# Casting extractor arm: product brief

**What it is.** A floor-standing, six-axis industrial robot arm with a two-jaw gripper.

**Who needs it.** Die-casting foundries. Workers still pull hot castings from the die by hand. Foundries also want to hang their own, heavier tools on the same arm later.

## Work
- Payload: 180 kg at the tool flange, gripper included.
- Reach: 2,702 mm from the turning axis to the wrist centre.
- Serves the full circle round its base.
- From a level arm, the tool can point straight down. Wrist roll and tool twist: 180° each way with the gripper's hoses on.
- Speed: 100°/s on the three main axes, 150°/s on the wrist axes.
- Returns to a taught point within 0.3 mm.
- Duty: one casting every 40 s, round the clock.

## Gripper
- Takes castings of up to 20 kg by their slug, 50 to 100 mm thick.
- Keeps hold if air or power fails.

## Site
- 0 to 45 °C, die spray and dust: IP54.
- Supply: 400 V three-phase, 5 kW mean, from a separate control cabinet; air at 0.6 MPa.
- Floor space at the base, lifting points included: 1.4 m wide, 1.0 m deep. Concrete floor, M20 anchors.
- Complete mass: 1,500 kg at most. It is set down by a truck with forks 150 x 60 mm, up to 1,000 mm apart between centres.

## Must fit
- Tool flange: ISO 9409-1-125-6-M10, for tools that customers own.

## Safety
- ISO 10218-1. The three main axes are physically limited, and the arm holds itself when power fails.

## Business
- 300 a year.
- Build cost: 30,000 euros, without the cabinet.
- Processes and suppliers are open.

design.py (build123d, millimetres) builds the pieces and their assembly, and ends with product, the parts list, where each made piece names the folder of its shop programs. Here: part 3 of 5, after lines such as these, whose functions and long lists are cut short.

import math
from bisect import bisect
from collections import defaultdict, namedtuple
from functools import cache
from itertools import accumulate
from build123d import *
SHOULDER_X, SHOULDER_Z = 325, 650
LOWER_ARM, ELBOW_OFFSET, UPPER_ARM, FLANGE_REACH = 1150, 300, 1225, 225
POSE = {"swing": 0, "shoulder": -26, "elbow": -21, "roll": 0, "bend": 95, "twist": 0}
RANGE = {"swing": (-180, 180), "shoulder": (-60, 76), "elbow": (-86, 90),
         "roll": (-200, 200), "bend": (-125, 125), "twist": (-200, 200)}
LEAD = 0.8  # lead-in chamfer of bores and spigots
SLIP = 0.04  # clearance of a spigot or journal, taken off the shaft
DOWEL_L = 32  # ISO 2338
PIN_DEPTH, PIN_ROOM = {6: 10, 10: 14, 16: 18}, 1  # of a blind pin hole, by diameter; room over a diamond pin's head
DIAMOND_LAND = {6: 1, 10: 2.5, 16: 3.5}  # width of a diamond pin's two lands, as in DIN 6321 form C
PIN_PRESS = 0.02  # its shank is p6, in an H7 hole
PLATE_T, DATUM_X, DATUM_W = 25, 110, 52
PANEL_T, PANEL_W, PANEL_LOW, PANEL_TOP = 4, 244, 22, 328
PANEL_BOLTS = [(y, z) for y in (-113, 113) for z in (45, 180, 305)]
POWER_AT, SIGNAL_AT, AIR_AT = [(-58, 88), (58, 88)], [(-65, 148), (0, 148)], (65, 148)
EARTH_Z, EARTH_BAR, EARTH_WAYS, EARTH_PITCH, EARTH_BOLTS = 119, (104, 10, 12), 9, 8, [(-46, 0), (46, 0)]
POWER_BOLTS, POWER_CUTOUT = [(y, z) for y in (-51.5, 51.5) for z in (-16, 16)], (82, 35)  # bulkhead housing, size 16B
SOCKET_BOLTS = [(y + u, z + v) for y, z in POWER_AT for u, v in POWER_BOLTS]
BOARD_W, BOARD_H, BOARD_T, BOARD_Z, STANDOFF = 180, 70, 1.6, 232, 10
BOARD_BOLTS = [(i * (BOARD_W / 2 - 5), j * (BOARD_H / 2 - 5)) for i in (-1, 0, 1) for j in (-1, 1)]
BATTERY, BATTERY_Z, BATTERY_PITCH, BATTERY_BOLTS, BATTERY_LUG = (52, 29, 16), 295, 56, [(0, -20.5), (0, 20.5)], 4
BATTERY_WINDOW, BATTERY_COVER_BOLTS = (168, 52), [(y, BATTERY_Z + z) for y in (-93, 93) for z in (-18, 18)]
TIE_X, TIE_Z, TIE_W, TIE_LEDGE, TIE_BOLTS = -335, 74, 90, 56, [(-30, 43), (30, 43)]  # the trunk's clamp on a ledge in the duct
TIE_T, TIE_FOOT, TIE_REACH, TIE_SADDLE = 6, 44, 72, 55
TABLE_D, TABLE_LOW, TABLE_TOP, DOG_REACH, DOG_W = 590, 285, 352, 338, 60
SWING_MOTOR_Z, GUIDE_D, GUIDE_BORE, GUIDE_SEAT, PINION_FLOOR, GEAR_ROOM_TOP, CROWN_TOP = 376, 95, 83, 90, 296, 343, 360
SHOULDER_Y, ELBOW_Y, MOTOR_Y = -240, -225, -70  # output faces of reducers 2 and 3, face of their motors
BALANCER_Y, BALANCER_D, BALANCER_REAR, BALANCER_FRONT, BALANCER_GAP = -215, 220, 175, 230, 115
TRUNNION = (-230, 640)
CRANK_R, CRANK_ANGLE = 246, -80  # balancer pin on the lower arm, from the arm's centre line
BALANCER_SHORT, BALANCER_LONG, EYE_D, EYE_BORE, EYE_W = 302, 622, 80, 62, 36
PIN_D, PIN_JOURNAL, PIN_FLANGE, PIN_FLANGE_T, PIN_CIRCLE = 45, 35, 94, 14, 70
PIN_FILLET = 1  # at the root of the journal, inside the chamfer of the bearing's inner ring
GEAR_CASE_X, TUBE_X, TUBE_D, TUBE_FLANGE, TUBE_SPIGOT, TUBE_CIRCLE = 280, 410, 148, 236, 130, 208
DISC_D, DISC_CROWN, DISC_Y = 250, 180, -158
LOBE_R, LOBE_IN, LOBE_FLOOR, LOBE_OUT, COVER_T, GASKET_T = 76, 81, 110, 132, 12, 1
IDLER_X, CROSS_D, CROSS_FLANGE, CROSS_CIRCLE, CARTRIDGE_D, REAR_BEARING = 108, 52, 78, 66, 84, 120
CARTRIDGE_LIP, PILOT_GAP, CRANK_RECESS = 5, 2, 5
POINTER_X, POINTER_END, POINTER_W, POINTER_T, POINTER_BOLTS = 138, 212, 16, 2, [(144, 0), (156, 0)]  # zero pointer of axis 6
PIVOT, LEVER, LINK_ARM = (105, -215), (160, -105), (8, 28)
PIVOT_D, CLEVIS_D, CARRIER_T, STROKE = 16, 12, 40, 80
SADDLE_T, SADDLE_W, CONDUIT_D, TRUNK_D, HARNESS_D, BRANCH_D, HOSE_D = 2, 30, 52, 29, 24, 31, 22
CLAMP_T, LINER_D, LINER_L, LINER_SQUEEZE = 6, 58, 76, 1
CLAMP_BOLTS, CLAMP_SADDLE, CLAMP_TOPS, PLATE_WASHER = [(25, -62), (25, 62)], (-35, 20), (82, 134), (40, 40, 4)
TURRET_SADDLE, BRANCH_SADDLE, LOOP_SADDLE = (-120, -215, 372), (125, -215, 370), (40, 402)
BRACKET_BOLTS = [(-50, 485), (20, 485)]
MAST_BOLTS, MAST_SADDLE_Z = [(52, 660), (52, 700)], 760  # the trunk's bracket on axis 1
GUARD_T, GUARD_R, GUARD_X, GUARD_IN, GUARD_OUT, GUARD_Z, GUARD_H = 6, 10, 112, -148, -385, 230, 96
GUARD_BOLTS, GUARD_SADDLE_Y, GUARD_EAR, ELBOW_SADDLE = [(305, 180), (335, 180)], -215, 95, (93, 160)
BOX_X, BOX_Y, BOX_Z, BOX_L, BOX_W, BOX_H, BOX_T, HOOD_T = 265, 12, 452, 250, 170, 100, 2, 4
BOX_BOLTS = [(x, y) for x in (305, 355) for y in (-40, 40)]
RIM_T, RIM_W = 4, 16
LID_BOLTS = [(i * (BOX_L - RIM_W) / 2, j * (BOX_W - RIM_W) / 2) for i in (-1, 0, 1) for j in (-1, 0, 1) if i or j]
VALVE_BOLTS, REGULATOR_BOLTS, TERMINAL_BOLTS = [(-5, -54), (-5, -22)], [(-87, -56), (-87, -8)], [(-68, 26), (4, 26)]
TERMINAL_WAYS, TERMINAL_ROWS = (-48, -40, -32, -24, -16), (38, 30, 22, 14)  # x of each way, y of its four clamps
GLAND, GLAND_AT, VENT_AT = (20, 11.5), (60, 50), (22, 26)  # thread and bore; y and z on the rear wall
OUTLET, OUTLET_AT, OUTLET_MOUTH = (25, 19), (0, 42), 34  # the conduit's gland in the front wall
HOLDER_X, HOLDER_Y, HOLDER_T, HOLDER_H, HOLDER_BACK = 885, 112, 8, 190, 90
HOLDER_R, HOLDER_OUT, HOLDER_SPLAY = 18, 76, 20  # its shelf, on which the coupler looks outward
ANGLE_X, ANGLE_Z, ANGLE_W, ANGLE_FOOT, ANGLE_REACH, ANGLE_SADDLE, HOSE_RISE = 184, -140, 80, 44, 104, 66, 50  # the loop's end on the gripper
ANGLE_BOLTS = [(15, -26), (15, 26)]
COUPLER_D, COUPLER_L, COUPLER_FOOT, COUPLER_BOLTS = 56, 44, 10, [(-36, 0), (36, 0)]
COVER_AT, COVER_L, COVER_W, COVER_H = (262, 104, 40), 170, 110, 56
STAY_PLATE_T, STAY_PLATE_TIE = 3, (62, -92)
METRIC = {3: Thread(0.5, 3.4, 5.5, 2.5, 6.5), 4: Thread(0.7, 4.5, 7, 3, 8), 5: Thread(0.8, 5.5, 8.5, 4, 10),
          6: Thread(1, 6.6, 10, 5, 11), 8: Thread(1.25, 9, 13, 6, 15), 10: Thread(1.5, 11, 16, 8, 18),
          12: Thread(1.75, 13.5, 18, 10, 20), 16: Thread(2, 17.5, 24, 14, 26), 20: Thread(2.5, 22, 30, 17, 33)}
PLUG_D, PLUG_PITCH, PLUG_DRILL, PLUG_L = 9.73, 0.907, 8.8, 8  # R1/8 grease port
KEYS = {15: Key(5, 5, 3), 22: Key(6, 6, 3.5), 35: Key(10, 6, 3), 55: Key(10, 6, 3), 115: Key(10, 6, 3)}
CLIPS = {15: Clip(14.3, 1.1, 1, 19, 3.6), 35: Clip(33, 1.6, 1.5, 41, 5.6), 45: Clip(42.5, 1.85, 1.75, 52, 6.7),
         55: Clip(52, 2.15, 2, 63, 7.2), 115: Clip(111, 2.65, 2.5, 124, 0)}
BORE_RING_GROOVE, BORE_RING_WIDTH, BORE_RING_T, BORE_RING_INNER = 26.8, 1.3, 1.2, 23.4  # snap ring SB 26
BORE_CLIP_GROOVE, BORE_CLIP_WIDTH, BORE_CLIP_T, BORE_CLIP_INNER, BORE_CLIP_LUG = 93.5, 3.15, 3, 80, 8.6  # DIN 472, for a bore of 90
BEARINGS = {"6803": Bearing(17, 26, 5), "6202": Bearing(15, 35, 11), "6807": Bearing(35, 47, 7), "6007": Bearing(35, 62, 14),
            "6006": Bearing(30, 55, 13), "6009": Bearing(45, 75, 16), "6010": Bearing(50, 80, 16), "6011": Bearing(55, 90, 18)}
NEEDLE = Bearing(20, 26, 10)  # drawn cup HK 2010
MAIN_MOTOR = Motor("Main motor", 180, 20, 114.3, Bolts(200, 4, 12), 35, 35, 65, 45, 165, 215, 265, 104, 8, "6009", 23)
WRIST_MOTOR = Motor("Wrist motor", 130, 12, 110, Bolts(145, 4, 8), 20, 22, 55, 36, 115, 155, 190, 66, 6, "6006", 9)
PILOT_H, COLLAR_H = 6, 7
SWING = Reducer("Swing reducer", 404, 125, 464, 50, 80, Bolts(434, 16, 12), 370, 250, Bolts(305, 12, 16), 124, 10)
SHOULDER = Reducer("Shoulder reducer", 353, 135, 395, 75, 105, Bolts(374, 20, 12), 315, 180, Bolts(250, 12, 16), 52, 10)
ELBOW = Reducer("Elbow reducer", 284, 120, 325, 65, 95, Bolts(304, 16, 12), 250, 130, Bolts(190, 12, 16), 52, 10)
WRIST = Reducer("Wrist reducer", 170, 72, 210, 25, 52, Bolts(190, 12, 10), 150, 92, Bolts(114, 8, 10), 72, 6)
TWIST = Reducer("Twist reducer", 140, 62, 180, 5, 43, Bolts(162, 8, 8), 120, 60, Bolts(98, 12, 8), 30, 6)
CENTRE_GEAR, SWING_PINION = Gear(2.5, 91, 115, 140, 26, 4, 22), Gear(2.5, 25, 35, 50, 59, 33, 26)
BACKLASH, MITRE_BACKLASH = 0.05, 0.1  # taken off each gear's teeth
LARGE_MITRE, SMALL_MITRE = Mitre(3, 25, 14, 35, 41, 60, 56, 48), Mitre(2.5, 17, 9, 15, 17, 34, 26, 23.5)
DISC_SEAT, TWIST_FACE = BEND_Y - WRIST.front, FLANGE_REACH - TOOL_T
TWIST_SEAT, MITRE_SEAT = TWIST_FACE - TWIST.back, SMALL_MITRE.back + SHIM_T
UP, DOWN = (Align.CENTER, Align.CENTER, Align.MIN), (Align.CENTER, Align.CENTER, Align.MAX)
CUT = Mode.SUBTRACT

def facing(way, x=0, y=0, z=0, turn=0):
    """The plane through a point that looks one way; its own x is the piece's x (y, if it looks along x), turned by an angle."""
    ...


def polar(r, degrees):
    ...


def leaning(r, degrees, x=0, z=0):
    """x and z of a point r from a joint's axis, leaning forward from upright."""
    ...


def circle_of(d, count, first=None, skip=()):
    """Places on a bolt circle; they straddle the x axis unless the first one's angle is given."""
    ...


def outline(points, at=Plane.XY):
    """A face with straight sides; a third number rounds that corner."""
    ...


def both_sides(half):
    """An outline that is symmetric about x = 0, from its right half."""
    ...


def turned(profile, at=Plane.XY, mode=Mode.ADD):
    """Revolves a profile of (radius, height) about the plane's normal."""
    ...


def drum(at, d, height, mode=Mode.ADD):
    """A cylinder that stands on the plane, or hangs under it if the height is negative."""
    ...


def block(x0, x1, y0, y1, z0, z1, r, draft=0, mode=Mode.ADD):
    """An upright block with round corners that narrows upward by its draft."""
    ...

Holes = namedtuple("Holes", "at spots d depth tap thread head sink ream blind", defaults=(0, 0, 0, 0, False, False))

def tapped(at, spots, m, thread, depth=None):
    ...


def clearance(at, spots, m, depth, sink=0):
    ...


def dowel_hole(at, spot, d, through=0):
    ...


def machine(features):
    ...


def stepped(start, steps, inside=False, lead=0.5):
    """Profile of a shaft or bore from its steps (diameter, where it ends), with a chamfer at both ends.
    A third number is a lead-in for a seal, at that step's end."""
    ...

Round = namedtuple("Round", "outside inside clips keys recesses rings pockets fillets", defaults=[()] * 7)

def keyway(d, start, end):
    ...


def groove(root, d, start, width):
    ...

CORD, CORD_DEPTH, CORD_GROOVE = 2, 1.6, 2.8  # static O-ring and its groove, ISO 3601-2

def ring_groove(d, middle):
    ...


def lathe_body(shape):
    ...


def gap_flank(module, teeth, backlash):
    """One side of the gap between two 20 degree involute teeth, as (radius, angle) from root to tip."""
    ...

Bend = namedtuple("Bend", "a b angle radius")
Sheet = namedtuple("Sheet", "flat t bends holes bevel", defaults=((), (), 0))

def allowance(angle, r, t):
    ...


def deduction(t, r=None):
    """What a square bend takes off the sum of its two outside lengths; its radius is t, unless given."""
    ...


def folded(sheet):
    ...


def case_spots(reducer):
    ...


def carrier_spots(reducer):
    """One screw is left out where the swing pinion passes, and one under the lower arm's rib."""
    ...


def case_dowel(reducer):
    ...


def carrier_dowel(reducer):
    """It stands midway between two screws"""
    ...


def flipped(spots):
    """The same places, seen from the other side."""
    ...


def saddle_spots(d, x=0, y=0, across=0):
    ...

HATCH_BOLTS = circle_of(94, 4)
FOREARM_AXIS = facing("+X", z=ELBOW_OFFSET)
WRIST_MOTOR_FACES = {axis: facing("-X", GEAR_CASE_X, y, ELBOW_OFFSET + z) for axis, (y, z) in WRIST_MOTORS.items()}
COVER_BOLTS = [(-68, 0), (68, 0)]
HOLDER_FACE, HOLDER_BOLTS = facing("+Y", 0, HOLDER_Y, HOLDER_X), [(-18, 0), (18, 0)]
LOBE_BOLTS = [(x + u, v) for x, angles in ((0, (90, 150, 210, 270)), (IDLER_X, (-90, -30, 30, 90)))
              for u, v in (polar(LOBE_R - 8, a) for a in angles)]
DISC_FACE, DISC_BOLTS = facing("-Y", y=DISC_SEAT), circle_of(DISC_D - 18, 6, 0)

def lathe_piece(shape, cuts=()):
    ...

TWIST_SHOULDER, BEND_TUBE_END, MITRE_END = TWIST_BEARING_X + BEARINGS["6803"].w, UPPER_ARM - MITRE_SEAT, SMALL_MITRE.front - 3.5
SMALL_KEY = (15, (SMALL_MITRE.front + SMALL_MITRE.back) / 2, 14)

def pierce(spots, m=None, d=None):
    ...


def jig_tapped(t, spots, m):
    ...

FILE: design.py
def connector_panel_sheet():
    with BuildSketch() as flat:
        with Locations((0, (PANEL_LOW + PANEL_TOP) / 2)):
            RectangleRounded(PANEL_W, PANEL_TOP - PANEL_LOW, 8)
        with Locations(*POWER_AT):
            RectangleRounded(*POWER_CUTOUT, 3, mode=CUT)
        with Locations((0, BATTERY_Z)):
            RectangleRounded(*BATTERY_WINDOW, 3, mode=CUT)
        pierce(PANEL_BOLTS, 6)
        pierce(SIGNAL_AT, d=25.5)
        pierce([AIR_AT], d=20.5)
        pierce([(x, BOARD_Z + y) for x, y in BOARD_BOLTS], d=4.2)
    small = SOCKET_BOLTS + BATTERY_COVER_BOLTS + [(y, EARTH_Z) for y, _ in EARTH_BOLTS]
    return Sheet(flat.face(), PANEL_T, holes=[jig_tapped(PANEL_T, small, 4)])


def make_connector_panel():
    return folded(connector_panel_sheet())


def battery_cover_sheet():
    with BuildSketch() as flat:
        with Locations((0, BATTERY_Z)):
            RectangleRounded(BATTERY_WINDOW[0] + 36, 2 * (PANEL_TOP - BATTERY_Z), 6)
        pierce(BATTERY_COVER_BOLTS, 4)
    lugs = [(k * BATTERY_PITCH + u, BATTERY_Z + v) for k in (-1, 0, 1) for u, v in BATTERY_BOLTS]
    return Sheet(flat.face(), PANEL_T, holes=[jig_tapped(PANEL_T, lugs, 4)])


def make_battery_cover():
    return folded(battery_cover_sheet())


def strip(width, t, legs, bends):
    """A straight strip along x from its flat legs and the (angle, radius) of the bends between them."""
    x, lines = legs[0], []
    for leg, (angle, r) in zip(legs[1:], bends):
        zone = allowance(angle, r, t)
        lines.insert(0, Bend((x + zone / 2, width / 2), (x + zone / 2, -width / 2), angle, r))
        x += zone + leg
    return outline([(0, -width / 2, 3), (x, -width / 2, 3), (x, width / 2, 3), (0, width / 2, 3)]), lines, x

def tie_bar_sheet():
    """An angle on the base's ledge; the trunk's lower saddle stands on it."""
    t = TIE_T
    blank, bends, _ = strip(TIE_W, t, [TIE_FOOT - 2 * t, TIE_REACH - 2 * t], [(90, t)])
    with BuildSketch() as flat:
        add(blank)
        pierce([(TIE_FOOT - TIE_Z + z, y) for y, z in TIE_BOLTS], 8)
    return Sheet(flat.face(), t, bends, [tapped(facing("+X", TIE_FOOT), saddle_spots(TRUNK_D, 0, TIE_SADDLE), 6, t, t)])


def make_tie_bar():
    return folded(tie_bar_sheet())


def hose_bracket_sheet():
    """An angle on the gripper's left plate; its saddle sends the loop out sideways, clear of the wrist."""
    t = CLAMP_T
    blank, bends, _ = strip(ANGLE_W, t, [ANGLE_FOOT - 2 * t, ANGLE_REACH - 2 * t], [(90, t)])
    with BuildSketch() as flat:
        add(blank)
        pierce(ANGLE_BOLTS, 6)
    return Sheet(flat.face(), t, bends, [tapped(facing("+X", ANGLE_FOOT), saddle_spots(HOSE_D, 0, ANGLE_SADDLE, -HOSE_RISE), 6, t, t)])


def make_hose_bracket():
    return folded(hose_bracket_sheet())


def saddle_half(d):
    return d / 2 + 24


def saddle_sheet(d):
    t, foot = SADDLE_T, saddle_half(d) - d / 2 - 2 * SADDLE_T
    blank, bends, length = strip(SADDLE_W, t, [foot, d / 2 - 2 * t, d / 2 - 2 * t, foot], [(90, t), (-180, d / 2), (90, t)])
    with BuildSketch() as flat:
        add(blank)
        pierce([(9, 0), (length - 9, 0)], 6)
    return Sheet(flat.face(), t, bends)


def make_conduit_saddle():
    return folded(saddle_sheet(CONDUIT_D))


def make_arm_saddle():
    return folded(saddle_sheet(LINER_D))


def make_trunk_saddle():
    return folded(saddle_sheet(TRUNK_D))


def make_harness_saddle():
    return folded(saddle_sheet(HARNESS_D))


def make_branch_saddle():
    return folded(saddle_sheet(BRANCH_D))


def make_hose_saddle():
    return folded(saddle_sheet(HOSE_D))


def clamp_plate_sheet(top):
    with BuildSketch() as flat:
        add(outline([(-90, -40, 8), (-40, -82, 8), (52, -82, 8), (52, top, 8), (-90, top, 8)]))
        pierce(CLAMP_BOLTS, 8)
    return Sheet(flat.face(), CLAMP_T, holes=[jig_tapped(CLAMP_T, saddle_spots(LINER_D, *CLAMP_SADDLE), 6)])


def make_clamp_plate():
    return folded(clamp_plate_sheet(CLAMP_TOPS[0]))


def make_upper_clamp_plate():
    return folded(clamp_plate_sheet(CLAMP_TOPS[1]))


def loop_bracket_sheet():
    with BuildSketch() as flat:
        add(outline([(-185, 445, 10), (-60, 455, 20), (-20, 420, 20), (-20, 350, 8), (80, 350, 8), (80, 455, 8), (40, 515, 10), (-185, 515, 10)]))
        pierce(BRACKET_BOLTS, 8)
    return Sheet(flat.face(), CLAMP_T, holes=[jig_tapped(CLAMP_T, saddle_spots(CONDUIT_D, *LOOP_SADDLE, 90), 6)])


def make_loop_bracket():
    return folded(loop_bracket_sheet())


HATCH_T = 2


def arm_hatch_sheet():
    with BuildSketch() as flat:
        Circle(56)
        pierce(HATCH_BOLTS, 5)
    return Sheet(flat.face(), HATCH_T)


def make_arm_hatch():
    return folded(arm_hatch_sheet())


def elbow_guard_sheet():
    """The flat lies on the band that runs out from the casing: x along the robot's y, y up."""
    t, r, low, top = GUARD_T, GUARD_R, GUARD_Z - GUARD_H / 2, GUARD_Z + GUARD_H / 2
    inner, outer = GUARD_IN - deduction(t, r) / 2, GUARD_OUT + deduction(t, r) / 2
    foot, ear = GUARD_IN - GUARD_X - deduction(t, r), GUARD_OUT - GUARD_EAR
    tab = [(ear + 14, low - 40, 12), (outer + 38, low - 40, 6), (outer + 38, low - 5, 6), (outer - 14, low - 5)]
    with BuildSketch() as flat:
        add(outline([*tab, (outer - 14, low), (inner + 14, low), (foot + 270, 160, 30), (foot + 352, 160, 8),
                     (foot + 352, 240, 8), (inner + 60, top, 30), (outer - 30, top, 20), (ear, top - 36, 20)]))
        pierce([(foot + x, z) for x, z in GUARD_BOLTS], 8)
    return Sheet(flat.face(), t, [Bend((inner, top), (inner, low), 90, r), Bend((outer, low), (outer, top), -90, r)],
                 [jig_tapped(t, saddle_spots(HARNESS_D, GUARD_SADDLE_Y, GUARD_Z, 90), 6),
                  tapped(facing("+X", GUARD_OUT + t), [(z, x - GUARD_X) for x, z in saddle_spots(CONDUIT_D, *ELBOW_SADDLE)], 6, t, t)])


def make_elbow_guard():
    return folded(elbow_guard_sheet())


def box_bracket_sheet():
    """It carries the junction box, and its skirts hood the top motor."""
    t, half, rear, front = HOOD_T, BOX_W / 2, BOX_X - BOX_L / 2, GEAR_CASE_X - 8
    line, edge = half - deduction(t) / 2, half - deduction(t)
    side = [(half - 14, BOX_X + BOX_L / 2, 8), (half - 14, front), (edge + 84, front, 6), (edge + 30, rear, 6)]
    with BuildSketch() as flat:
        add(outline([(p[1], BOX_Y + p[0], *p[2:]) for p in both_sides(side)]))
        pierce(BOX_BOLTS, 8)
    bends = [Bend((rear, BOX_Y + line), (front, BOX_Y + line), -90, t), Bend((front, BOX_Y - line), (rear, BOX_Y - line), -90, t)]
    return Sheet(flat.face(), t, bends, [jig_tapped(t, [(BOX_X + x, BOX_Y + y) for x, y in VALVE_BOLTS + REGULATOR_BOLTS + TERMINAL_BOLTS], 4)])


def make_box_bracket():
    return folded(box_bracket_sheet())


def junction_box_sheet():
    """Floor, front and rear wall. The sides and the rim are welded on all round."""
    t, cut = BOX_T, deduction(BOX_T)
    u, y = BOX_L / 2 - cut / 2, BOX_W / 2 - t
    with BuildSketch() as flat:
        Rectangle(BOX_L + 2 * (BOX_H - RIM_T - cut), 2 * y)
        pierce([(a - BOX_X, b - BOX_Y) for a, b in BOX_BOLTS], 8)
        pierce(VALVE_BOLTS + REGULATOR_BOLTS + TERMINAL_BOLTS, 4)
        pierce([(cut - BOX_L / 2 - z, b) for b, z in (GLAND_AT, VENT_AT)], d=GLAND[0] + 0.5)
        pierce([(BOX_L / 2 + OUTLET_AT[1] - cut, OUTLET_AT[0])], d=OUTLET[0] + 0.5)
    return Sheet(flat.face(), t, [Bend((s * u, s * y), (s * u, -s * y), 90, t) for s in (1, -1)])


def make_junction_box():
    return folded(junction_box_sheet())


def box_side_sheet():
    return Sheet(outline(both_sides([(BOX_L / 2, 0, 2 * BOX_T), (BOX_L / 2, BOX_H - RIM_T)])), BOX_T)


def make_box_side():
    return folded(box_side_sheet())


def rim_outline():
    with BuildSketch() as flat:
        Rectangle(BOX_L, BOX_W)
        RectangleRounded(BOX_L - 2 * RIM_W, BOX_W - 2 * RIM_W, 4, mode=CUT)
    return flat.face()


def box_rim_sheet():
    return Sheet(rim_outline(), RIM_T, holes=[jig_tapped(RIM_T, LID_BOLTS, 4)])


def make_box_rim():
    return folded(box_rim_sheet())


def lid_gasket_sheet():
    with BuildSketch() as flat:
        add(rim_outline())
        pierce(LID_BOLTS, 4)
    return Sheet(flat.face(), GASKET_T)


def make_lid_gasket():
    return folded(lid_gasket_sheet())


def box_lid_sheet():
    with BuildSketch() as flat:
        RectangleRounded(BOX_L, BOX_W, 4)
        pierce(LID_BOLTS, 4)
    return Sheet(flat.face(), BOX_T)


def make_box_lid():
    return folded(box_lid_sheet())


def casing_cover_sheet():
    t, cut = BOX_T, deduction(BOX_T)
    x, y, u, v = COVER_L / 2 - 2 * t - 0.5, COVER_W / 2 - 2 * t - 0.5, COVER_L / 2 - cut / 2, COVER_W / 2 - cut / 2
    with BuildSketch() as flat:
        Rectangle(COVER_L + 2 * (COVER_H - cut), 2 * y)
        Rectangle(2 * x, COVER_W + 2 * (COVER_H - cut))
        pierce(COVER_BOLTS, 6)
    return Sheet(flat.face(), t, [*(Bend((-s * x, s * v), (s * x, s * v), 90, t) for s in (1, -1)),
                                  *(Bend((s * u, s * y), (s * u, -s * y), 90, t) for s in (1, -1))])


def make_casing_cover():
    return folded(casing_cover_sheet())


def casing_gasket_sheet():
    with BuildSketch() as flat:  # it closes the core hole
        RectangleRounded(COVER_L, COVER_W, 4)
        pierce(COVER_BOLTS, 6)
    return Sheet(flat.face(), GASKET_T)


def make_casing_gasket():
    return folded(casing_gasket_sheet())


MAST_X = TRUNK_D / 2 + CLAMP_T


def trunk_bracket_sheet():
    """It holds the trunk on axis 1, high above the guide tube, so that 0.6 m of it share the twist. The flat's y runs down"""
    t, low, top = CLAMP_T, 18 - MAST_BOLTS[0][1], -18 - MAST_BOLTS[1][1]
    line, foot = MOTOR_Y + deduction(t) / 2, MOTOR_Y + deduction(t) + MAST_X - t
    half, head = saddle_half(TRUNK_D) + 2, -MAST_SADDLE_Z - SADDLE_W / 2 - 2
    with BuildSketch() as flat:
        add(outline([(foot - 70, low, 8), (line + 30, low, 20), (half, head + 45, 20), (half, head, 8), (-half, head, 8), (-half, top, 8), (foot - 70, top, 8)]))
        pierce([(foot - x, -z) for x, z in MAST_BOLTS], 8)
    return Sheet(flat.face(), t, [Bend((line, top), (line, low), -90, t)], [jig_tapped(t, saddle_spots(TRUNK_D, 0, -MAST_SADDLE_Z), 6)])


def make_trunk_bracket():
    return folded(trunk_bracket_sheet())


def cable_stay_sheet():
    """It lies on the casing cover, and its finger carries the cables of motor 3."""
    x, y = STAY_PLATE_TIE
    with BuildSketch() as flat:
        add(outline([(-82, 14, 8), (82, 14, 8), (82, -14), (x + 16, y - 28, 6), (x - 12, y - 28, 6), (x - 30, -14, 12), (-82, -14, 8)]))
        pierce(COVER_BOLTS, 6)
        with Locations((x, y - 12), (x, y + 12)):
            SlotOverall(12, 4, mode=CUT)
    return Sheet(flat.face(), STAY_PLATE_T)


def make_cable_stay():
    return folded(cable_stay_sheet())


HOLDER_SHELF = facing("-X", -HOLDER_H, HOLDER_BACK, HOLDER_OUT, 90 + HOLDER_SPLAY)


def hose_holder_sheet():
    """The flat's x runs down the robot, and its y toward the elbow."""
    t, short = HOLDER_T, deduction(HOLDER_T, HOLDER_R)
    fold, top, front, rear = short / 2 - HOLDER_H, short - HOLDER_H - HOLDER_OUT - 46, HOLDER_BACK - 22, HOLDER_BACK + 22
    with BuildSketch() as flat:
        add(outline([(34, -18, 6), (34, 18, 6), (-28, 18, 20), (fold + 54, rear, 20), (top, rear, 12), (top, front, 12),
                     (fold + 36, front, 20), (-46, -18, 20)]))
        pierce(HOLDER_BOLTS, 8)
    return Sheet(flat.face(), t, [Bend((fold, front), (fold, rear), 90, HOLDER_R)], [tapped(HOLDER_SHELF, COUPLER_BOLTS, 6, t, t)])


def make_hose_holder():
    return folded(hose_holder_sheet())


def zero_pointer_sheet():
    half = POINTER_W / 2
    with BuildSketch() as flat:
        add(outline([(POINTER_X, -half, 3), (POINTER_END - half, -half, 3), (POINTER_END, 0, 1), (POINTER_END - half, half, 3), (POINTER_X, half, 3)]))
        pierce(POINTER_BOLTS, 4)
    return Sheet(flat.face(), POINTER_T)


def make_zero_pointer():
    return folded(zero_pointer_sheet())


def disc_gasket_sheet():
    with BuildSketch() as flat:
        Circle(DISC_D / 2)
        Circle(WRIST.flange / 2 + 1, mode=CUT)
        pierce(DISC_BOLTS, 6)
    return Sheet(flat.face(), GASKET_T)


def make_disc_gasket():
    return folded(disc_gasket_sheet())


def cover_gasket_sheet():
    with BuildSketch() as flat:
        with Locations((IDLER_X / 2, 0)):
            SlotCenterToCenter(IDLER_X, 2 * LOBE_R)
            SlotCenterToCenter(IDLER_X, 120, mode=CUT)
        pierce(LOBE_BOLTS, 5)
    return Sheet(flat.face(), GASKET_T)


def make_cover_gasket():
    return folded(cover_gasket_sheet())


def make_encoder_board():
    with BuildPart() as board:
        with BuildSketch():
            Rectangle(BOARD_W, BOARD_H)
            pierce(BOARD_BOLTS, d=3.2)
        extrude(amount=BOARD_T)
    return board.part


# ---------------------------------------------------------------- Bought units and standard parts
# Bushes, dowels, seals and clinched parts are drawn at their nominal sizes, without the oversize or knurl that they are sold with
# A reducer's discs and pins are one solid with its carrier, and each of its main bearings is a plain ring
@cache
def make_ring(inner, outer, width):
    with BuildPart() as ring:
        turned([(inner / 2, 0), (outer / 2, 0), (outer / 2, width), (inner / 2, width)])
    return ring.part


def hex_socket(z, across, depth):
    with BuildSketch(Plane.XY.offset(z)) as socket:
        RegularPolygon(across / 2, 6, major_radius=False)
    extrude(socket.sketch, -depth, mode=CUT)


def make_screw(m, length):
    r = METRIC[m].head / 2
    with BuildPart() as screw:
        turned([(0, -length), (m / 2, -length), (m / 2, 0), (r, 0), (r, 0.9 * m), (0.88 * r, m), (0, m)])
        hex_socket(m, METRIC[m].socket, 0.55 * m)
    return screw.part


SHOULDER_L, SHOULDER_THREAD = 10, 13


def make_shoulder_screw():
    with BuildPart() as screw:
        lathe_body(Round(stepped(-SHOULDER_THREAD, [(8, 0), (10 - SLIP, SHOULDER_L), (16, SHOULDER_L + 7)])))
        hex_socket(SHOULDER_L + 7, 5, 4)
    return screw.part


def make_grease_plug():
    with BuildPart() as plug:
        drum(Plane.XY, PLUG_D, -PLUG_L)
        hex_socket(0, 5, 4)
    return plug.part


def make_dowel(d):
    return lathe_piece(Round(stepped(0, [(d, DOWEL_L)], lead=d / 10)))


def make_diamond_pin(d):
    """A round shank that is pressed home, and a head that bears on two lands along y and gives way along x."""
    shank, head, land = PIN_DEPTH[d], PIN_DEPTH[d] - PIN_ROOM, DIAMOND_LAND[d] / 2
    tip, waist = math.sqrt((d / 2) ** 2 - land ** 2), 0.4 * d
    with BuildPart() as pin:
        lathe_body(Round(stepped(-shank, [(d + PIN_PRESS, 0), (d - SLIP, head)], lead=d / 10)))
        with BuildSketch():
            with PolarLocations(0, 2):
                add(outline([(waist, 0), (land, tip), (d, tip), (d, -tip), (land, -tip)]))
        extrude(amount=head, mode=CUT)
    return pin.part


def make_key(d, length):
    with BuildPart() as key:
        with BuildSketch(facing("+X")):
            SlotOverall(length, KEYS[d].w, rotation=90)
        extrude(amount=KEYS[d].h)
    return key.part


def make_circlip(d):
    clip = CLIPS[d]
    with BuildPart() as ring:
        add(make_ring(clip.groove, clip.outer, clip.t))
        if clip.lug:
            eye = (clip.groove + clip.lug) / 2
            with Locations(*(polar(eye, 180 + side * math.degrees((d / 16 + 0.4 * clip.lug) / eye)) for side in (1, -1))):
                Cylinder(clip.lug / 2 - 0.05, clip.t, align=UP)
                Cylinder(clip.lug / 5, clip.t, align=UP, mode=CUT)
        with Locations((-d / 2, 0)):
            Box(d / 2, d / 8, 10, mode=CUT)
    return ring.part


def make_bore_ring():
    with BuildPart() as ring:
        add(make_ring(BORE_RING_INNER, BORE_RING_GROOVE, BORE_RING_T))
        with Locations((-BORE_RING_GROOVE / 2, 0)):
            Box(10, 6, 10, mode=CUT)
    return ring.part


def make_bore_circlip():
    eye = (BORE_CLIP_GROOVE - BORE_CLIP_LUG) / 2 - 1
    with BuildPart() as ring:
        add(make_ring(BORE_CLIP_INNER, BORE_CLIP_GROOVE, BORE_CLIP_T))
        with Locations(polar(eye, 160), polar(eye, -160)):
            Cylinder(BORE_CLIP_LUG / 2, BORE_CLIP_T, align=UP)
            Cylinder(BORE_CLIP_LUG / 5, BORE_CLIP_T, align=UP, mode=CUT)
        with Locations((-BORE_CLIP_GROOVE / 2, 0)):
            Box(BORE_CLIP_GROOVE / 2, 22, 10, mode=CUT)
    return ring.part


def ball_track(number):
    """Pitch radius and ball radius of a deep-groove bearing."""
    d, outer, _ = BEARINGS[number]
    return (d + outer) / 4, 0.14 * (outer - d)


def make_bearing_ring(number, inner):
    (d, outer, w), (pitch, ball) = BEARINGS[number], ball_track(number)
    with BuildPart() as ring:
        add(make_ring(d, 2 * pitch - 1.4 * ball, w) if inner else make_ring(2 * pitch + 1.4 * ball, outer, w))
        with Locations((0, 0, w / 2)):
            Torus(pitch, ball + 0.03, mode=CUT)
    return ring.part


def make_bearing_balls(number):
    (pitch, ball), middle = ball_track(number), BEARINGS[number].w / 2
    with BuildPart() as balls:
        with Locations((0, 0, middle)):
            Cylinder(pitch + ball / 3, ball / 2)
            Cylinder(pitch - ball / 3, ball, mode=CUT)
            with PolarLocations(pitch, min(int(2 * pitch / ball), 12)):
                Sphere(ball)
    return balls.part


def make_lipped_ring(lips, track, outer, width, lip):
    """The outer ring of a roller or needle bearing."""
    with BuildPart() as ring:
        add(make_ring(lips, outer, width))
        drum(Plane.XY.offset(lip), track, width - 2 * lip, CUT)
    return ring.part


# Needles and rollers are drawn as closed rings
NEEDLE_TRACK, ROLLER_LIPS, ROLLER_TRACK, ROLLER_LIP = 24, 48, 55, 5


def make_needles():
    with BuildPart() as needles:
        add(Pos(0, 0, 1.1) * make_ring(NEEDLE.d + 0.03, NEEDLE_TRACK - 0.03, NEEDLE.w - 2.2))
    return needles.part


def make_roller_ring():
    lip, track = ROLLER_LIP + 0.05, ROLLER_TRACK - 0.06
    return lathe_piece(Round(stepped(0, [(ROLLER_LIPS - 0.4, lip), (track, EYE_W - lip), (ROLLER_LIPS - 0.4, EYE_W)]),
                             stepped(0, [(PIN_JOURNAL, EYE_W)], inside=True, lead=PIN_FILLET),
                             recesses=[(PIN_JOURNAL + 2, PIN_JOURNAL, EYE_W / 2 - 2, 4)]))


def make_plate_washer():
    with BuildPart() as washer:
        Box(*PLATE_WASHER, align=UP)
        Hole(METRIC[8].clear / 2)
    return washer.part


BOOT_BORE = TRUNK_D - 0.5


def make_harness_boot():
    """It caps the guide tube. Its greased lip is stretched over the trunk's smooth sleeve, which twists in it"""
    r, lip = GUIDE_BORE / 2, BOOT_BORE / 2
    with BuildPart() as boot:
        turned([(r - 5, -12), (r - 1, -12), (r + 0.2, -10), (r + 0.2, 0), (r + 5, 0), (r + 5, 3), (r - 3, 3), (lip + 1.5, 19), (lip + 1.5, 22),
                (lip, 22), (lip, 18), (r - 5, 1)])
    return boot.part


def make_o_ring(d):
    with BuildPart() as ring:
        Torus(d / 2 - CORD_DEPTH + CORD / 2, CORD / 2)
    return ring.part


def make_mitre_gear(gear):
    m, pitch, lean = gear.module, gear.module * gear.teeth / 2, math.sqrt(0.5)
    cone, small = pitch / lean, 1 - gear.face * lean / pitch
    tip, root = (pitch + 0.9 * m * lean, pitch - 0.9 * m * lean), (pitch - 1.6 * m * lean, pitch + 1.6 * m * lean)
    recess = gear.recess / 2
    flank = [polar(r, a) for r, a in gap_flank(m, gear.teeth / lean, MITRE_BACKLASH)]
    flank = [(u - cone, v) for u, v in [(flank[0][0], flank[1][1]), *flank[3:]]]
    gap = [(pitch + u * lean, v, pitch - u * lean) for u, v in [*flank, *flipped(flank[::-1])]]
    with BuildPart() as mitre:
        turned([(gear.bore / 2, gear.front), (recess, gear.front), (recess, root[1] * small), (root[0] * small, root[1] * small),
                (tip[0] * small, tip[1] * small), tip, root, (gear.hub / 2, root[1] + 2),
                (gear.hub / 2, gear.back), (gear.bore / 2, gear.back)])
        cutter = Solid.make_loft([Wire.make_polygon([Vector(p) * f for p in gap]) for f in (small - 0.05, 1.05)], ruled=True)
        with PolarLocations(0, gear.teeth):
            add(cutter, mode=CUT)
        keyway(gear.bore, gear.front, gear.back)
    return mitre.part


def motor_sockets(motor):
    """Mouths of the power and encoder sockets: sideways on the main motors, rearward on the wrist motors."""
    if motor is MAIN_MOTOR:
        return facing("+X", 104, 0, -190), facing("+X", 70, 0, -243)
    return facing("-Z", 50, 0, -motor.brake - 16), facing("-Z", 0, 0, -motor.encoder - 12)


def motor_section(motor, fins):
    half, relief = motor.square / 2 - 3, motor.bolts.circle / 2 - METRIC[motor.bolts.m].head / 2 - 3
    with BuildSketch() as section:
        Rectangle(2 * half, 2 * half)
        Rectangle(2 * relief, 2 * relief, rotation=45, mode=Mode.INTERSECT)
        if fins:
            with PolarLocations(half, 4), GridLocations(1, motor.square / 14, 1, 4):
                Rectangle(10, motor.square / 30, mode=CUT)
    return section.sketch


def socket_shell(mouth, d, length):
    turned([(0, -length), (d / 2, -length), (d / 2, 0), (d / 2 - 1.5, 0), (d / 2 - 1.5, -1.5), (0, -1.5)], mouth)


def motor_bearings(motor):
    """Where the front and the rear bearing begin."""
    return -4 - BEARINGS[motor.bearing].w, -motor.body


def make_motor_stator(motor):
    (d, outer, w), core = BEARINGS[motor.bearing], 0.27 * motor.square + 0.6
    with BuildPart() as stator:
        with BuildSketch():
            RectangleRounded(motor.square, motor.square, motor.square / 10)
            pierce(circle_of(*motor.bolts[:2]), motor.bolts.m)
        extrude(amount=-motor.plate)
        extrude(motor_section(motor, True), -motor.body)
        lathe_body(Round(stepped(-1, [(motor.pilot - SLIP, PILOT_H)])))
        ring_groove(motor.pilot, PILOT_H / 2)
        turned([(0, PILOT_H), (d / 2 + 0.2, PILOT_H), (d / 2 + 0.2, -2), (outer / 2 - 2, -2), (outer / 2 - 2, -4), (outer / 2, -4), (outer / 2, -28),
                (core, -28), (core, 18 - motor.body), (outer / 2, 18 - motor.body), (outer / 2, -motor.body), (0, -motor.body)], mode=CUT)
    return stator.part


def motor_key(motor):
    return motor.shaft, motor.reach - 4 - motor.key / 2, motor.key


def make_motor_rotor(motor):
    (d, _, w), (front, rear) = BEARINGS[motor.bearing], motor_bearings(motor)
    steps = [(10, 2 - motor.brake), (d, rear + w), (d + 6, rear + 21), (0.54 * motor.square, -31), (d + 6, front), (d, COLLAR_H), (motor.shaft, motor.reach)]
    with BuildPart() as rotor:
        lathe_body(Round(stepped(-motor.brake - 18, steps), keys=[motor_key(motor)]))
        drum(Plane.XY.offset(motor.reach), motor.end_screw, -20, CUT)
    return rotor.part


def make_motor_brake(motor):
    with BuildPart() as brake:
        extrude(Plane.XY.offset(-motor.body) * motor_section(motor, False), motor.body - motor.brake)
        drum(Plane.XY, BEARINGS[motor.bearing].outer - 6, -motor.brake, CUT)
        socket_shell(motor_sockets(motor)[0], 40 if motor is MAIN_MOTOR else 23, 20)
    return brake.part


def make_motor_encoder(motor):
    r = motor.cap / 2
    with BuildPart() as encoder:
        turned([(5.1, -motor.brake), (r, -motor.brake), (r - 2, -motor.encoder, 6), (0, -motor.encoder),
                (0, -motor.brake - 20), (5.1, -motor.brake - 20)])
        socket_shell(motor_sockets(motor)[1], 12, 22)
    return encoder.part


# A reducer's z runs from its output face toward its input side
def race(reducer):
    """Half the radial height of a main bearing, its width, and where the two begin."""
    half, width = (reducer.d - reducer.carrier) / 4, round(reducer.length / 7)
    return half, width, (12, reducer.length - width - 4)


def case_ring_z(reducer, rear=True):
    return reducer.back + 8 if rear else reducer.front - 8


def make_reducer_case(reducer):
    (half, width, starts), r, rc = race(reducer), (reducer.d - SLIP) / 2, reducer.carrier / 2
    pins = [(rc + half, starts[1]), (rc + half / 2, starts[1]), (rc + half / 2, starts[0] + width), (rc + half, starts[0] + width)]
    with BuildPart() as case:
        turned([(rc + half, 3), (r - 0.5, 3), (r, 3.5), (r, reducer.front), ((reducer.flange - SLIP) / 2, reducer.front),
                ((reducer.flange - SLIP) / 2, reducer.back), (r, reducer.back), (r, reducer.length - LEAD), (r - LEAD, reducer.length),
                (rc + half, reducer.length), *pins])
        for rear in (True, False)[:1 + (reducer is WRIST)]:
            ring_groove(reducer.d, case_ring_z(reducer, rear))
        machine([clearance(facing("-Z", z=reducer.front), case_spots(reducer), reducer.case_bolts.m, reducer.back - reducer.front,
                           10 * (reducer is TWIST)),
                 dowel_hole(facing("-Z", z=reducer.front), case_dowel(reducer), reducer.dowel, reducer.back - reducer.front)])
    return case.part


THROUGH_SINK = {SWING: 22, WRIST: 12}  # these carriers are screwed on from behind
CARRIER_THREAD, CAMS, CAM_RISE = 28, (24, 44), 8
FACE_RINGS = {SWING: 350, WRIST: 133}  # an O-ring in the output face closes round those screws


def make_reducer_carrier(reducer):
    (half, width, starts), rc, pilot, m = race(reducer), reducer.carrier / 2, (reducer.pilot - SLIP) / 2, reducer.carrier_bolts.m
    seat, discs = rc - half - 0.05, rc + half / 2 - 0.3
    with BuildPart() as carrier:
        turned([(reducer.crank / 2, -PILOT_H), (pilot - 0.5, -PILOT_H), (pilot, 0.5 - PILOT_H), (pilot, 0), (rc - 0.05, 0),
                (rc - 0.05, starts[0] - 0.05), (seat, starts[0] - 0.05), (seat, starts[0] + width + 0.5), (discs, starts[0] + width + 0.5),
                (discs, starts[1] - 0.5), (seat, starts[1] - 0.5), (seat, starts[1] + width + 0.05), (rc, starts[1] + width + 0.05),
                (rc, reducer.length), (reducer.crank / 2, reducer.length)])
        if reducer in (WRIST, TWIST):
            drum(Plane.XY.offset(CAMS[0] - 0.1), reducer.crank + CAM_RISE + 0.2, CAMS[1] - CAMS[0] + 0.2, CUT)
        ring_groove(reducer.pilot, -PILOT_H / 2)
        if reducer in FACE_RINGS:
            middle = FACE_RINGS[reducer] - 2 * CORD_DEPTH + CORD
            add(make_ring(middle - CORD_GROOVE, middle + CORD_GROOVE, CORD_DEPTH), mode=CUT)
        machine([dowel_hole(facing("-Z"), *flipped([carrier_dowel(reducer)]), reducer.dowel)])
        if reducer in THROUGH_SINK:
            machine([clearance(facing("+Z", z=reducer.length), carrier_spots(reducer), m, reducer.length, THROUGH_SINK[reducer])])
        else:
            with Locations(*carrier_spots(reducer)):
                Cylinder(m / 2, CARRIER_THREAD, align=UP, mode=CUT)
    return carrier.part


def make_main_bearing(reducer):
    half, width, _ = race(reducer)
    return make_ring(reducer.carrier - 2 * half, reducer.carrier + 2 * half, width)


def make_shaft_seal(d, outer, width, z=0):
    """Its open side looks along z, toward the grease."""
    r, rim, top, t = d / 2, outer / 2, z + width, 1 if width > 4 else 0.5
    with BuildPart() as seal:
        turned([(r + t, z), (rim, z), (rim, top), (rim - 1.5 * t, top), (rim - 1.5 * t, z + 2 * t), (r + 2 * t, z + 2 * t),
                (r + 1.5 * t, top - t), (r, top - t), (r, top - 3 * t)])
    return seal.part


def make_seal_track(ring):
    return lathe_piece(Round(stepped(0, [(ring.outer, ring.w)], lead=LEAD), stepped(0, [(ring.d, ring.w)], inside=True, lead=0.3)))


def make_lip_seal(reducer):
    return make_shaft_seal(reducer.carrier, reducer.carrier + 2 * race(reducer)[0], 7, 3)


CENTRE_GEAR_Z = SWING_MOTOR_Z - COLLAR_H - SWING_PINION.length - 2
SLEEVE_SEAT = TABLE_LOW - CENTRE_GEAR_Z
SWING_CRANK = Round(stepped(SLEEVE_SEAT - CENTRE_GEAR.length - 6.5, [(CENTRE_GEAR.bore, SLEEVE_SEAT), (SWING.crank - 0.1, SWING.length)]),
                    stepped(SLEEVE_SEAT - CENTRE_GEAR.length - 6.5, [(GUIDE_D + 3, SWING.length)], inside=True),
                    [(115, SLEEVE_SEAT - CENTRE_GEAR.length - CLIPS[115].t)], [(115, SLEEVE_SEAT - CENTRE_GEAR.length / 2, 22)])
TWIST_APEX = TWIST_FACE - IDLER_X
TWIST_CRANK = Round(stepped(2, [(TWIST.crank - 0.1, CAMS[0]), (TWIST.crank + CAM_RISE, CAMS[1]),
                                (TWIST.crank - 0.1, TWIST_APEX - MITRE_SEAT), (15, TWIST_APEX - MITRE_END)]),
                    clips=[(15, TWIST_APEX - SMALL_MITRE.front)], keys=[(15, TWIST_APEX - SMALL_KEY[1], 14)])


def make_wrist_crank():
    rear = WRIST.length - CRANK_RECESS
    with BuildPart() as crank:
        lathe_body(Round(stepped(4, [(WRIST.crank - 0.1, CAMS[0]), (WRIST.crank + CAM_RISE, CAMS[1]), (WRIST.crank - 0.1, rear)]),
                         stepped(4, [(55, rear)], inside=True)))
        keyway(55, 4, rear)
    return crank.part


INPUT_GEAR_END = 130


def make_input_gear():
    """It stands on the motor's shaft; z counts from the motor's face."""
    with BuildPart() as gear:
        lathe_body(Round(stepped(COLLAR_H, [(SHOULDER.crank - 0.6, 80), (38, INPUT_GEAR_END - 22), (SHOULDER.crank - 0.6, INPUT_GEAR_END)]),
                         stepped(COLLAR_H, [(MAIN_MOTOR.shaft, MAIN_MOTOR.reach + 1), (9, INPUT_GEAR_END)], inside=True)))
        keyway(MAIN_MOTOR.shaft, COLLAR_H, MAIN_MOTOR.reach + 1)
    return gear.part


# The balancer's z runs from its trunnions toward the rod's eye, and its y along the pins
BALANCER_PIN_AT = leaning(CRANK_R, CRANK_ANGLE + POSE["shoulder"], SHOULDER_X, SHOULDER_Z)
BALANCER_SPAN = math.dist(BALANCER_PIN_AT, TRUNNION)
# The pins stand 603 apart where the striker meets the forward pad, and 615 with that pad crushed flat
ROD_D, ROD_L, PISTON_D, PISTON_L = 36, 460, 63, 40  # the gas presses on the ring between rod and bore


def make_balancer_cylinder():
    r, floor, top = BALANCER_D / 2, BALANCER_SHORT - ROD_L, BALANCER_LONG - ROD_L + PISTON_L
    with BuildPart() as cylinder:
        turned([(0, -BALANCER_REAR), (r, -BALANCER_REAR, 22), (r, -50), (r - 3, -47), (r - 3, -40), (r, -37), (r, 120), (r - 3, 123),
                (r - 3, 130), (r, 133), (r, BALANCER_FRONT, 14), (40, BALANCER_FRONT), (38, BALANCER_FRONT + 16),
                (ROD_D / 2, BALANCER_FRONT + 16), (ROD_D / 2, top), (PISTON_D / 2, top), (PISTON_D / 2, floor), (0, floor)])
        drum(facing("-Z", 60, 0, -BALANCER_REAR), 22, 14)  # charging valve
        for way, side in (("+Y", 1), ("-Y", -1)):
            boss = facing(way, y=side * (BALANCER_GAP - 3))
            drum(boss, EYE_D + 8, -30)
            drum(boss, EYE_BORE, -EYE_W, CUT)
            drum(boss, ROLLER_TRACK, -EYE_W - 9, CUT)
    return cylinder.part


def make_balancer_rod():
    with BuildPart() as rod:
        lathe_body(Round(stepped(-ROD_L, [(PISTON_D - 0.1, PISTON_L - ROD_L), (ROD_D - 0.1, -EYE_BORE / 2 - 2)])))
        drum(facing("+Y", y=-EYE_W / 2), EYE_D, EYE_W)
        drum(facing("+Y", y=-EYE_W / 2), EYE_BORE, EYE_W, CUT)
    return rod.part


# The air cylinder's z runs from its rear pin toward the rod
BARREL_D, BARREL_START, BARREL_END, CLEVIS_Y, AIR_PISTON = 70, 45, 262, 30, 100


def clevis(z, way):
    with Locations((0, 0, z + way * 16)):
        Box(26, 2 * CLEVIS_Y, 60)
    with Locations((0, 0, z)):
        Box(30, CARRIER_T + 0.4, 68, mode=CUT)
    drum(facing("+Y", 0, -CLEVIS_Y, z), CLEVIS_D, 2 * CLEVIS_Y, CUT)


CYLINDER_PORTS = [facing("+Z", x, 64, z) for x, z in ((14, 100), (-14, 230))]
LOCK_VALVE, TEE_L = (20, 18, 26), 28
PILOT_PORTS = [facing("+Z", *CYLINDER_PORTS[0].from_local_coords((0, 12))), facing("-Z", *CYLINDER_PORTS[1].offset(-TEE_L).origin)]
CYLINDER_SWITCHES = [facing("+Z", x, 38, z) for x, z in ((-8, 135), (8, 205))]


def make_cylinder_barrel():
    with BuildPart() as barrel:
        turned([(0, BARREL_START), (BARREL_D / 2, BARREL_START, 4), (BARREL_D / 2, BARREL_END, 4), (10, BARREL_END),
                (10, AIR_PISTON + 25 + STROKE), (31.5, AIR_PISTON + 25 + STROKE), (31.5, AIR_PISTON), (0, AIR_PISTON)])
        clevis(0, 1)
        for mouth, reach in zip(CYLINDER_PORTS, (LOCK_VALVE[1] / 2, 0)):
            x, y, z = mouth.offset(-16).origin
            drum(facing("-Y", x, y - reach, z), 11, 36 - reach)
        drum(CYLINDER_PORTS[1], 14, -TEE_L)
    return barrel.part


def make_lock_valve():
    """It shuts the air in behind the piston until the other port has pressure"""
    with BuildPart() as valve:
        with Locations(CYLINDER_PORTS[0]):
            Box(*LOCK_VALVE, align=DOWN)
        drum(PILOT_PORTS[0], 10, -LOCK_VALVE[2])
    return valve.part

def make_cylinder_rod():
    with BuildPart() as rod:
        lathe_body(Round(stepped(AIR_PISTON, [(62.9, AIR_PISTON + 25), (19.9, 2 * LEVER[0] - 44)])))
        clevis(2 * LEVER[0], -1)
    return rod.part


def make_jaw_switch():
    with BuildPart() as switch:
        Box(7, 6.6, 28, align=DOWN)
    return switch.part


CLEVIS_GROOVE = (9, 1.15)  # DIN 6799


def make_clevis_pin():
    with BuildPart() as pin:
        lathe_body(Round(stepped(-CLEVIS_Y - 4, [(CLEVIS_D - SLIP, CLEVIS_Y), (18, CLEVIS_Y + 3)])))
        groove(CLEVIS_GROOVE[0], CLEVIS_D, -CLEVIS_Y - 0.1 - CLEVIS_GROOVE[1], CLEVIS_GROOVE[1])
    return pin.part


def make_e_clip():
    with BuildPart() as clip:
        add(make_ring(CLEVIS_GROOVE[0], 18.5, 1.1))
        with Locations((9, 0)):
            Box(18, 7.6, 4, mode=CUT)
    return clip.part


EARTH_CLAMPS = [(EARTH_PITCH * (k - (EARTH_WAYS - 1) / 2), 0) for k in range(EARTH_WAYS)]


def make_earth_bar():
    top = facing("+Z", z=EARTH_BAR[2])
    with BuildPart() as bar:
        Box(*EARTH_BAR, align=UP)
        machine([clearance(top, EARTH_BOLTS, 4, EARTH_BAR[2]), Holes(top, EARTH_CLAMPS, 5, 1)])
    return bar.part


def make_power_socket():
    x, y = (side / 2 - 0.5 for side in POWER_CUTOUT)
    with BuildPart() as socket:
        with BuildSketch():
            RectangleRounded(113, 43, 4)
            pierce(POWER_BOLTS, 4)
        extrude(amount=4)
        block(-46.5, 46.5, -21, 21, 4, 28, 4)
        block(-x, x, -y, y, -14, 0, 3)
        block(-x, x, -y, y, 12, 28, 3, mode=CUT)
    return socket.part


def make_bulkhead(d, bore=0):
    """A round socket, union or gland: hexagon and nose above the panel, thread below."""
    with BuildPart() as body:
        with BuildSketch():
            RegularPolygon(d / 2 + 3, 6, major_radius=False)
        extrude(amount=6)
        lathe_body(Round(stepped(-12, [(d, 1), (d - 2, 24)])))
        drum(Plane.XY.offset(24), bore or d - 6, -36 if bore else -12, CUT)
    return body.part


DARK_CONDUIT_D, PALE_CONDUIT_D = 30.4, 23.2


def make_conduit_gland():
    d, bore = OUTLET
    with BuildPart() as gland:
        add(make_nut(d, d + 11, 6))
        turned([(bore / 2, -12), (d / 2, -12), (d / 2, 6), (20, 6), (20, OUTLET_MOUTH, 3), (DARK_CONDUIT_D / 2, OUTLET_MOUTH),
                (DARK_CONDUIT_D / 2, 12), (bore / 2, 12)])
    return gland.part


COUPLER_AXIS = facing("+Y", z=COUPLER_D / 2)


def make_conduit_coupler():
    """It ends the dark conduit, and lets the pale one out through a bell mouth."""
    r, half, dark, pale = COUPLER_D / 2 - 1, COUPLER_L / 2, DARK_CONDUIT_D / 2, PALE_CONDUIT_D / 2
    with BuildPart() as coupler:
        with BuildSketch():
            RectangleRounded(2 * COUPLER_BOLTS[1][0] + 16, 30, 10)
            pierce(COUPLER_BOLTS, 6)
        extrude(amount=COUPLER_FOOT)
        turned([(0, -half), (r, -half, 6), (r, half, 6), (0, half)], COUPLER_AXIS)
        turned([(0, -half), (dark, -half), (dark, 0), (pale, 4), (pale, 14, 12), (pale + 6, half), (0, half)], COUPLER_AXIS, CUT)
    return coupler.part


def make_nut(d, across, height):
    with BuildPart() as nut:
        with BuildSketch():
            RegularPolygon(across / 2, 6, major_radius=False)
            Circle(d / 2, mode=CUT)
        extrude(amount=height)
    return nut.part


def make_battery_pack():
    with BuildPart() as pack:
        Box(*BATTERY, align=UP)
        fillet(pack.edges().filter_by(Axis.X).group_by(Axis.Z)[-1], 7)
        with BuildSketch():
            SlotCenterPoint((0, 0), BATTERY_BOLTS[1], 8)
            pierce(BATTERY_BOLTS, 4)
        extrude(amount=BATTERY_LUG)
    return pack.part


VALVE_H, REGULATOR_H, TERMINAL_H, TERMINAL_FOOT = 24, 39, 18, 6
VALVE_PORTS = [facing("-X", -20, -32, 13), facing("+X", 10, -46, 13), facing("+X", 10, -28, 13), facing("+X", 10, -6, 44)]  # P, A, B, coil
REGULATOR_PORTS = [facing("+Y", -84, -2, 30), facing("+X", -67, -32, 13)]


def make_valve():
    with BuildPart() as valve:
        block(-20, 10, -62, 2, 0, VALVE_H, 2)
        block(-20, 10, -15, 2, VALVE_H, 54, 2)
        machine([clearance(facing("+Z", z=VALVE_H), VALVE_BOLTS, 4, VALVE_H)])
    return valve.part


def make_regulator():
    with BuildPart() as regulator:
        block(-107, -67, -62, -2, 0, REGULATOR_H, 4)
        drum(facing("+Z", -87, -32, REGULATOR_H), 32, 44)
        machine([clearance(facing("+Z", z=REGULATOR_H), REGULATOR_BOLTS, 4, REGULATOR_H)])
    return regulator.part


def make_terminal_block():
    with BuildPart() as terminals:
        block(-74, 10, 8, 44, 0, TERMINAL_FOOT, 2)
        block(-54, -10, 8, 44, TERMINAL_FOOT, TERMINAL_H, 1)
        machine([clearance(facing("+Z", z=TERMINAL_FOOT), TERMINAL_BOLTS, 4, TERMINAL_FOOT),
                 Holes(facing("+Z", z=TERMINAL_H), [(x, y) for x in TERMINAL_WAYS for y in TERMINAL_ROWS], 3, 1)])
    return terminals.part


# ---------------------------------------------------------------- Where each copy goes, and in which order
BASE = Pos(0, 0, PLATE_T)
ARM = BASE * Pos(SHOULDER_X, 0, SHOULDER_Z) * Rot(0, POSE["shoulder"], 0)
CASING = ARM * Pos(0, 0, LOWER_ARM) * Rot(0, -POSE["elbow"], 0)
FOREARM = CASING * FOREARM_AXIS.location
TUBE = FOREARM * Rot(0, 0, -90)
NECK_FRAME = CASING * Pos(UPPER_ARM, 0, ELBOW_OFFSET)
HAND = NECK_FRAME * Rot(0, POSE["bend"], 0)
TOOL = HAND * Pos(FLANGE_REACH, 0, 0) * Rot(0, -90, 0)
OVER, SIDEWAYS = Rot(180, 0, 0), Rot(0, 90, 0)

places, bodies, pieces = defaultdict(list), defaultdict(list, base=[]), {}
joins, joints, stops, couples, drives, order = [], [], [], [], [], []


def on(frame, plane):
    return frame * plane.location


def up(place, z):
    return place * Pos(0, 0, z)


def point(place, x=0, y=0, z=0):
    return [round(v, 3) for v in (place * Pos(x, y, z)).position]


def way(place, x=0, y=0, z=1):
    return [round(v, 7) for v in ((place * Pos(x, y, z)).position - place.position).normalized()]


def put(piece, body, place, **bought):
    """Sets a copy of a piece in its place on a body, and gives its name."""
    if bought:
        pieces[piece] = bought
    places[piece].append(place)
    bodies[body].append(f"{piece}-{len(places[piece])}")
    return bodies[body][-1]


def bring(steps, copies, place, travel):
    """A step of the order: the copies come along the place's z, or from below it if the travel is negative."""
    moves = {"from": way(place, z=math.copysign(1, travel)), "travel": abs(travel)} if steps else {}
    steps.append({"put": list(copies), **moves})


def fit(steps, piece, body, place, travel=60, pressed=None, **bought):
    copy = put(piece, body, place, **bought)
    bring(steps, [copy], place, travel)
    if pressed:
        joins.append([copy, pressed, "press"])
    return copy


def mount(steps, name, group, place, travel):
    steps.append({"group": name, "steps": group})
    steps.append({"put": ["@" + name], "from": way(place, z=math.copysign(1, travel)), "travel": abs(travel)})


BLUE, BLACK, ORANGE, DARK = "#0f86dc paint", "#18181a paint", "#f59322 paint", "#4b4a4e paint"


def screws(steps, body, place, spots, m, length, painted=False, singly=False):
    """Class 12.9, set with a threadlocker that also seals the thread; those on castings are painted over."""
    piece = f"{'Painted screw' if painted else 'Screw'} M{m}x{length}"
    copies = [put(piece, body, place * Pos(*spot), bought=f"ISO4762 M{m}x{length}", finish=BLUE if painted else "blackened steel")
              for spot in spots]
    for step in [[copy] for copy in copies] if singly else [copies]:
        bring(steps, step, place, length + 20)


def thread(d, pitch, spot, z0, z1, male=False):
    return {"male": male, "d": d, "pitch": pitch, "from": [*spot, z0], "to": [*spot, z1]}


def plugs(steps, body, frame, ports):
    for hole in ports:
        fit(steps, "Grease plug", body, up(on(frame, hole.at), -1), 30, bought="hexagon socket plug R1/8", material="steel",
            finish=BLUE, grams=4, threads=[thread(PLUG_D, PLUG_PITCH, (0, 0), 0, -PLUG_L, True)])


def key(steps, body, shaft, seat, covered=False):
    """A key whose seat is covered comes along the shaft before it drops in."""
    d, middle, length = seat
    size = f"{KEYS[d].w}x{KEYS[d].h}x{length}"
    copy = put(f"Key {size}", body, shaft * Pos(d / 2 - KEYS[d].depth, 0, middle), bought=f"parallel key DIN 6885 {size}", material="steel")
    if covered:
        steps.append({"put": [copy], "path": [[KEYS[d].h * v for v in way(shaft, 1, 0, 0)], [4 * length * v for v in way(shaft, z=-1)]]})
    else:
        bring(steps, [copy], shaft * SIDEWAYS, 20)


def circlip(steps, body, shaft, place, clip, travel):
    d, z = clip
    copy = fit(steps, f"Circlip {d}", body, up(place, z), travel, material="spring steel", flexible=True,
               bought=f"circlip DIN 471 {d}" if d < 100 else f"spiral retaining ring {d}")
    joins.append([copy, shaft, "snap"])


def dowel(steps, body, place, d, travel, into):
    """Half its length stands on each side of the place."""
    fit(steps, f"Dowel pin {d}", body, up(place, -DOWEL_L / 2), travel, pressed=into, bought=f"ISO2338 {d}x{DOWEL_L}")


def clocking_pin(steps, body, centre, spot, d, travel, into):
    """A diamond pin clocks a piece about its pilot or its round dowel, and gives way along the line between the two."""
    place = centre * Pos(*spot) * Rot(0, 0, math.degrees(math.atan2(spot[1], spot[0])))
    fit(steps, f"Diamond pin {d}", body, place if travel > 0 else place * OVER, abs(travel), pressed=into, material="steel",
        bought=f"hardened diamond locating pin {d} x {2 * PIN_DEPTH[d] - PIN_ROOM}, shank p6, head e8")


def o_ring(steps, body, place, d, travel):
    size = f"{round(d - 2 * CORD_DEPTH, 1):g}x{CORD}"
    fit(steps, f"O-ring {d:.0f}", body, place, travel, bought=f"ORING {size}")


def shaft_seal(steps, body, place, seal, travel, housing):
    """It is pressed in against the floor that the place lies on."""
    fit(steps, f"Shaft seal {seal.d}", body, place, travel, pressed=housing, bought="rotary shaft seal {} x {} x {}".format(*seal),
        material="rubber FKM", finish="black rubber")


def seal_track(steps, body, place, ring, travel, shaft):
    fit(steps, f"Seal track {ring.outer}", body, place, travel, pressed=shaft, material="steel",
        bought="hardened and plunge-ground inner ring IR {} x {} x {}".format(*ring))


def bearing_parts(number, place, inner, outer, unit=None):
    """The rings of a bearing, each on its body; the balls go with the inner one."""
    (d, across, w), sealed = BEARINGS[number], "-2RS" * (number == "6803")  # this one keeps the gear case's grease out of the bend tube
    return [put(f"Bearing {number} {part}", body, place, bought=unit or f"ball bearing {number}{sealed} C3, {d} x {across} x {w}", material="steel")
            for part, body in (("inner ring", inner), ("outer ring", outer), ("balls", inner))]


def bearing(steps, number, place, travel, inner, outer):
    """Inner and outer are the body of each ring and the copy that it is pressed to, if any."""
    parts = bearing_parts(number, place, inner[0], outer[0])
    joins.extend([ring, seat, "press"] for ring, (_, seat) in zip(parts, (inner, outer)) if seat)
    bring(steps, parts, place, travel)


def hinge(name, fixed, moving, place, **more):
    joints.append({"name": name, "type": "hinge", "on": fixed, "moves": moving, "at": point(place), "axis": way(place), **more})


def axis(name, fixed, moving, place):
    hinge(name, fixed, moving, place, range=[limit - POSE[name] for limit in RANGE[name]])


def meshed(gear, teeth, mate, mate_teeth, contact):
    """Turns the mate about its axis until a tooth lies in the gear's gap; gives its place and its turns for one of the gear."""
    touch = [(p.inverse() * Pos(contact)).position for p in (gear, mate)]
    angles = [math.degrees(math.atan2(v.Y, v.X)) for v in touch]
    tangents = [Vector(way(p, -v.Y, v.X, 0)) for p, v in zip((gear, mate), touch)]
    ratio = math.copysign(teeth / mate_teeth, tangents[0].dot(tangents[1]))
    return mate * Rot(0, 0, angles[1] - ratio * angles[0] - 180 / mate_teeth), ratio


def couple(follows, drive, ratio, between, **more):
    couples.append({"follows": follows, "drive": drive, "ratio": ratio, "between": between, **more})


# Reducers: ratio, rated and peak torque in N m. Motors: rated and peak torque in N m.
RATING = {SWING: (47, 3136, 7840), SHOULDER: (201, 7000, 17500), ELBOW: (185, 4900, 12250), WRIST: (71, 1000, 2500), TWIST: (81, 620, 1550)}
TORQUE, EFFICIENCY = {MAIN_MOTOR: (35, 88), WRIST_MOTOR: (13, 32)}, 0.81
SPEED = {"swing": 125, "shoulder": 115, "elbow": 125, "roll": 182, "bend": 175, "twist": 265}
# At these speeds the main motors turn up to 3,860 rpm against 355 V of their own, the wrist motors 3,950 rpm against 285 V
MOTOR_NAMES = {MAIN_MOTOR: "AC servo motor 400 V 5.5 kW, 1,500 rpm rated and 4,000 at most, with 24 V brake and absolute encoder, 180 flange",
               WRIST_MOTOR: "AC servo motor 400 V 2 kW, 1,500 rpm rated and 4,500 at most, with 24 V brake and absolute encoder, 130 flange"}
REDUCER_KG = {SWING: (22, 47), SHOULDER: (18, 75), ELBOW: (12, 40), WRIST: (4, 6.5), TWIST: (3.5, 3.5)}  # case, carrier with discs


def of_reducer(reducer, **more):
    name = f"cycloidal reducer {RATING[reducer][0]}:1, {RATING[reducer][1]} N m, {reducer.flange} x {reducer.length}"
    return {"bought": name, "material": "steel", **more}
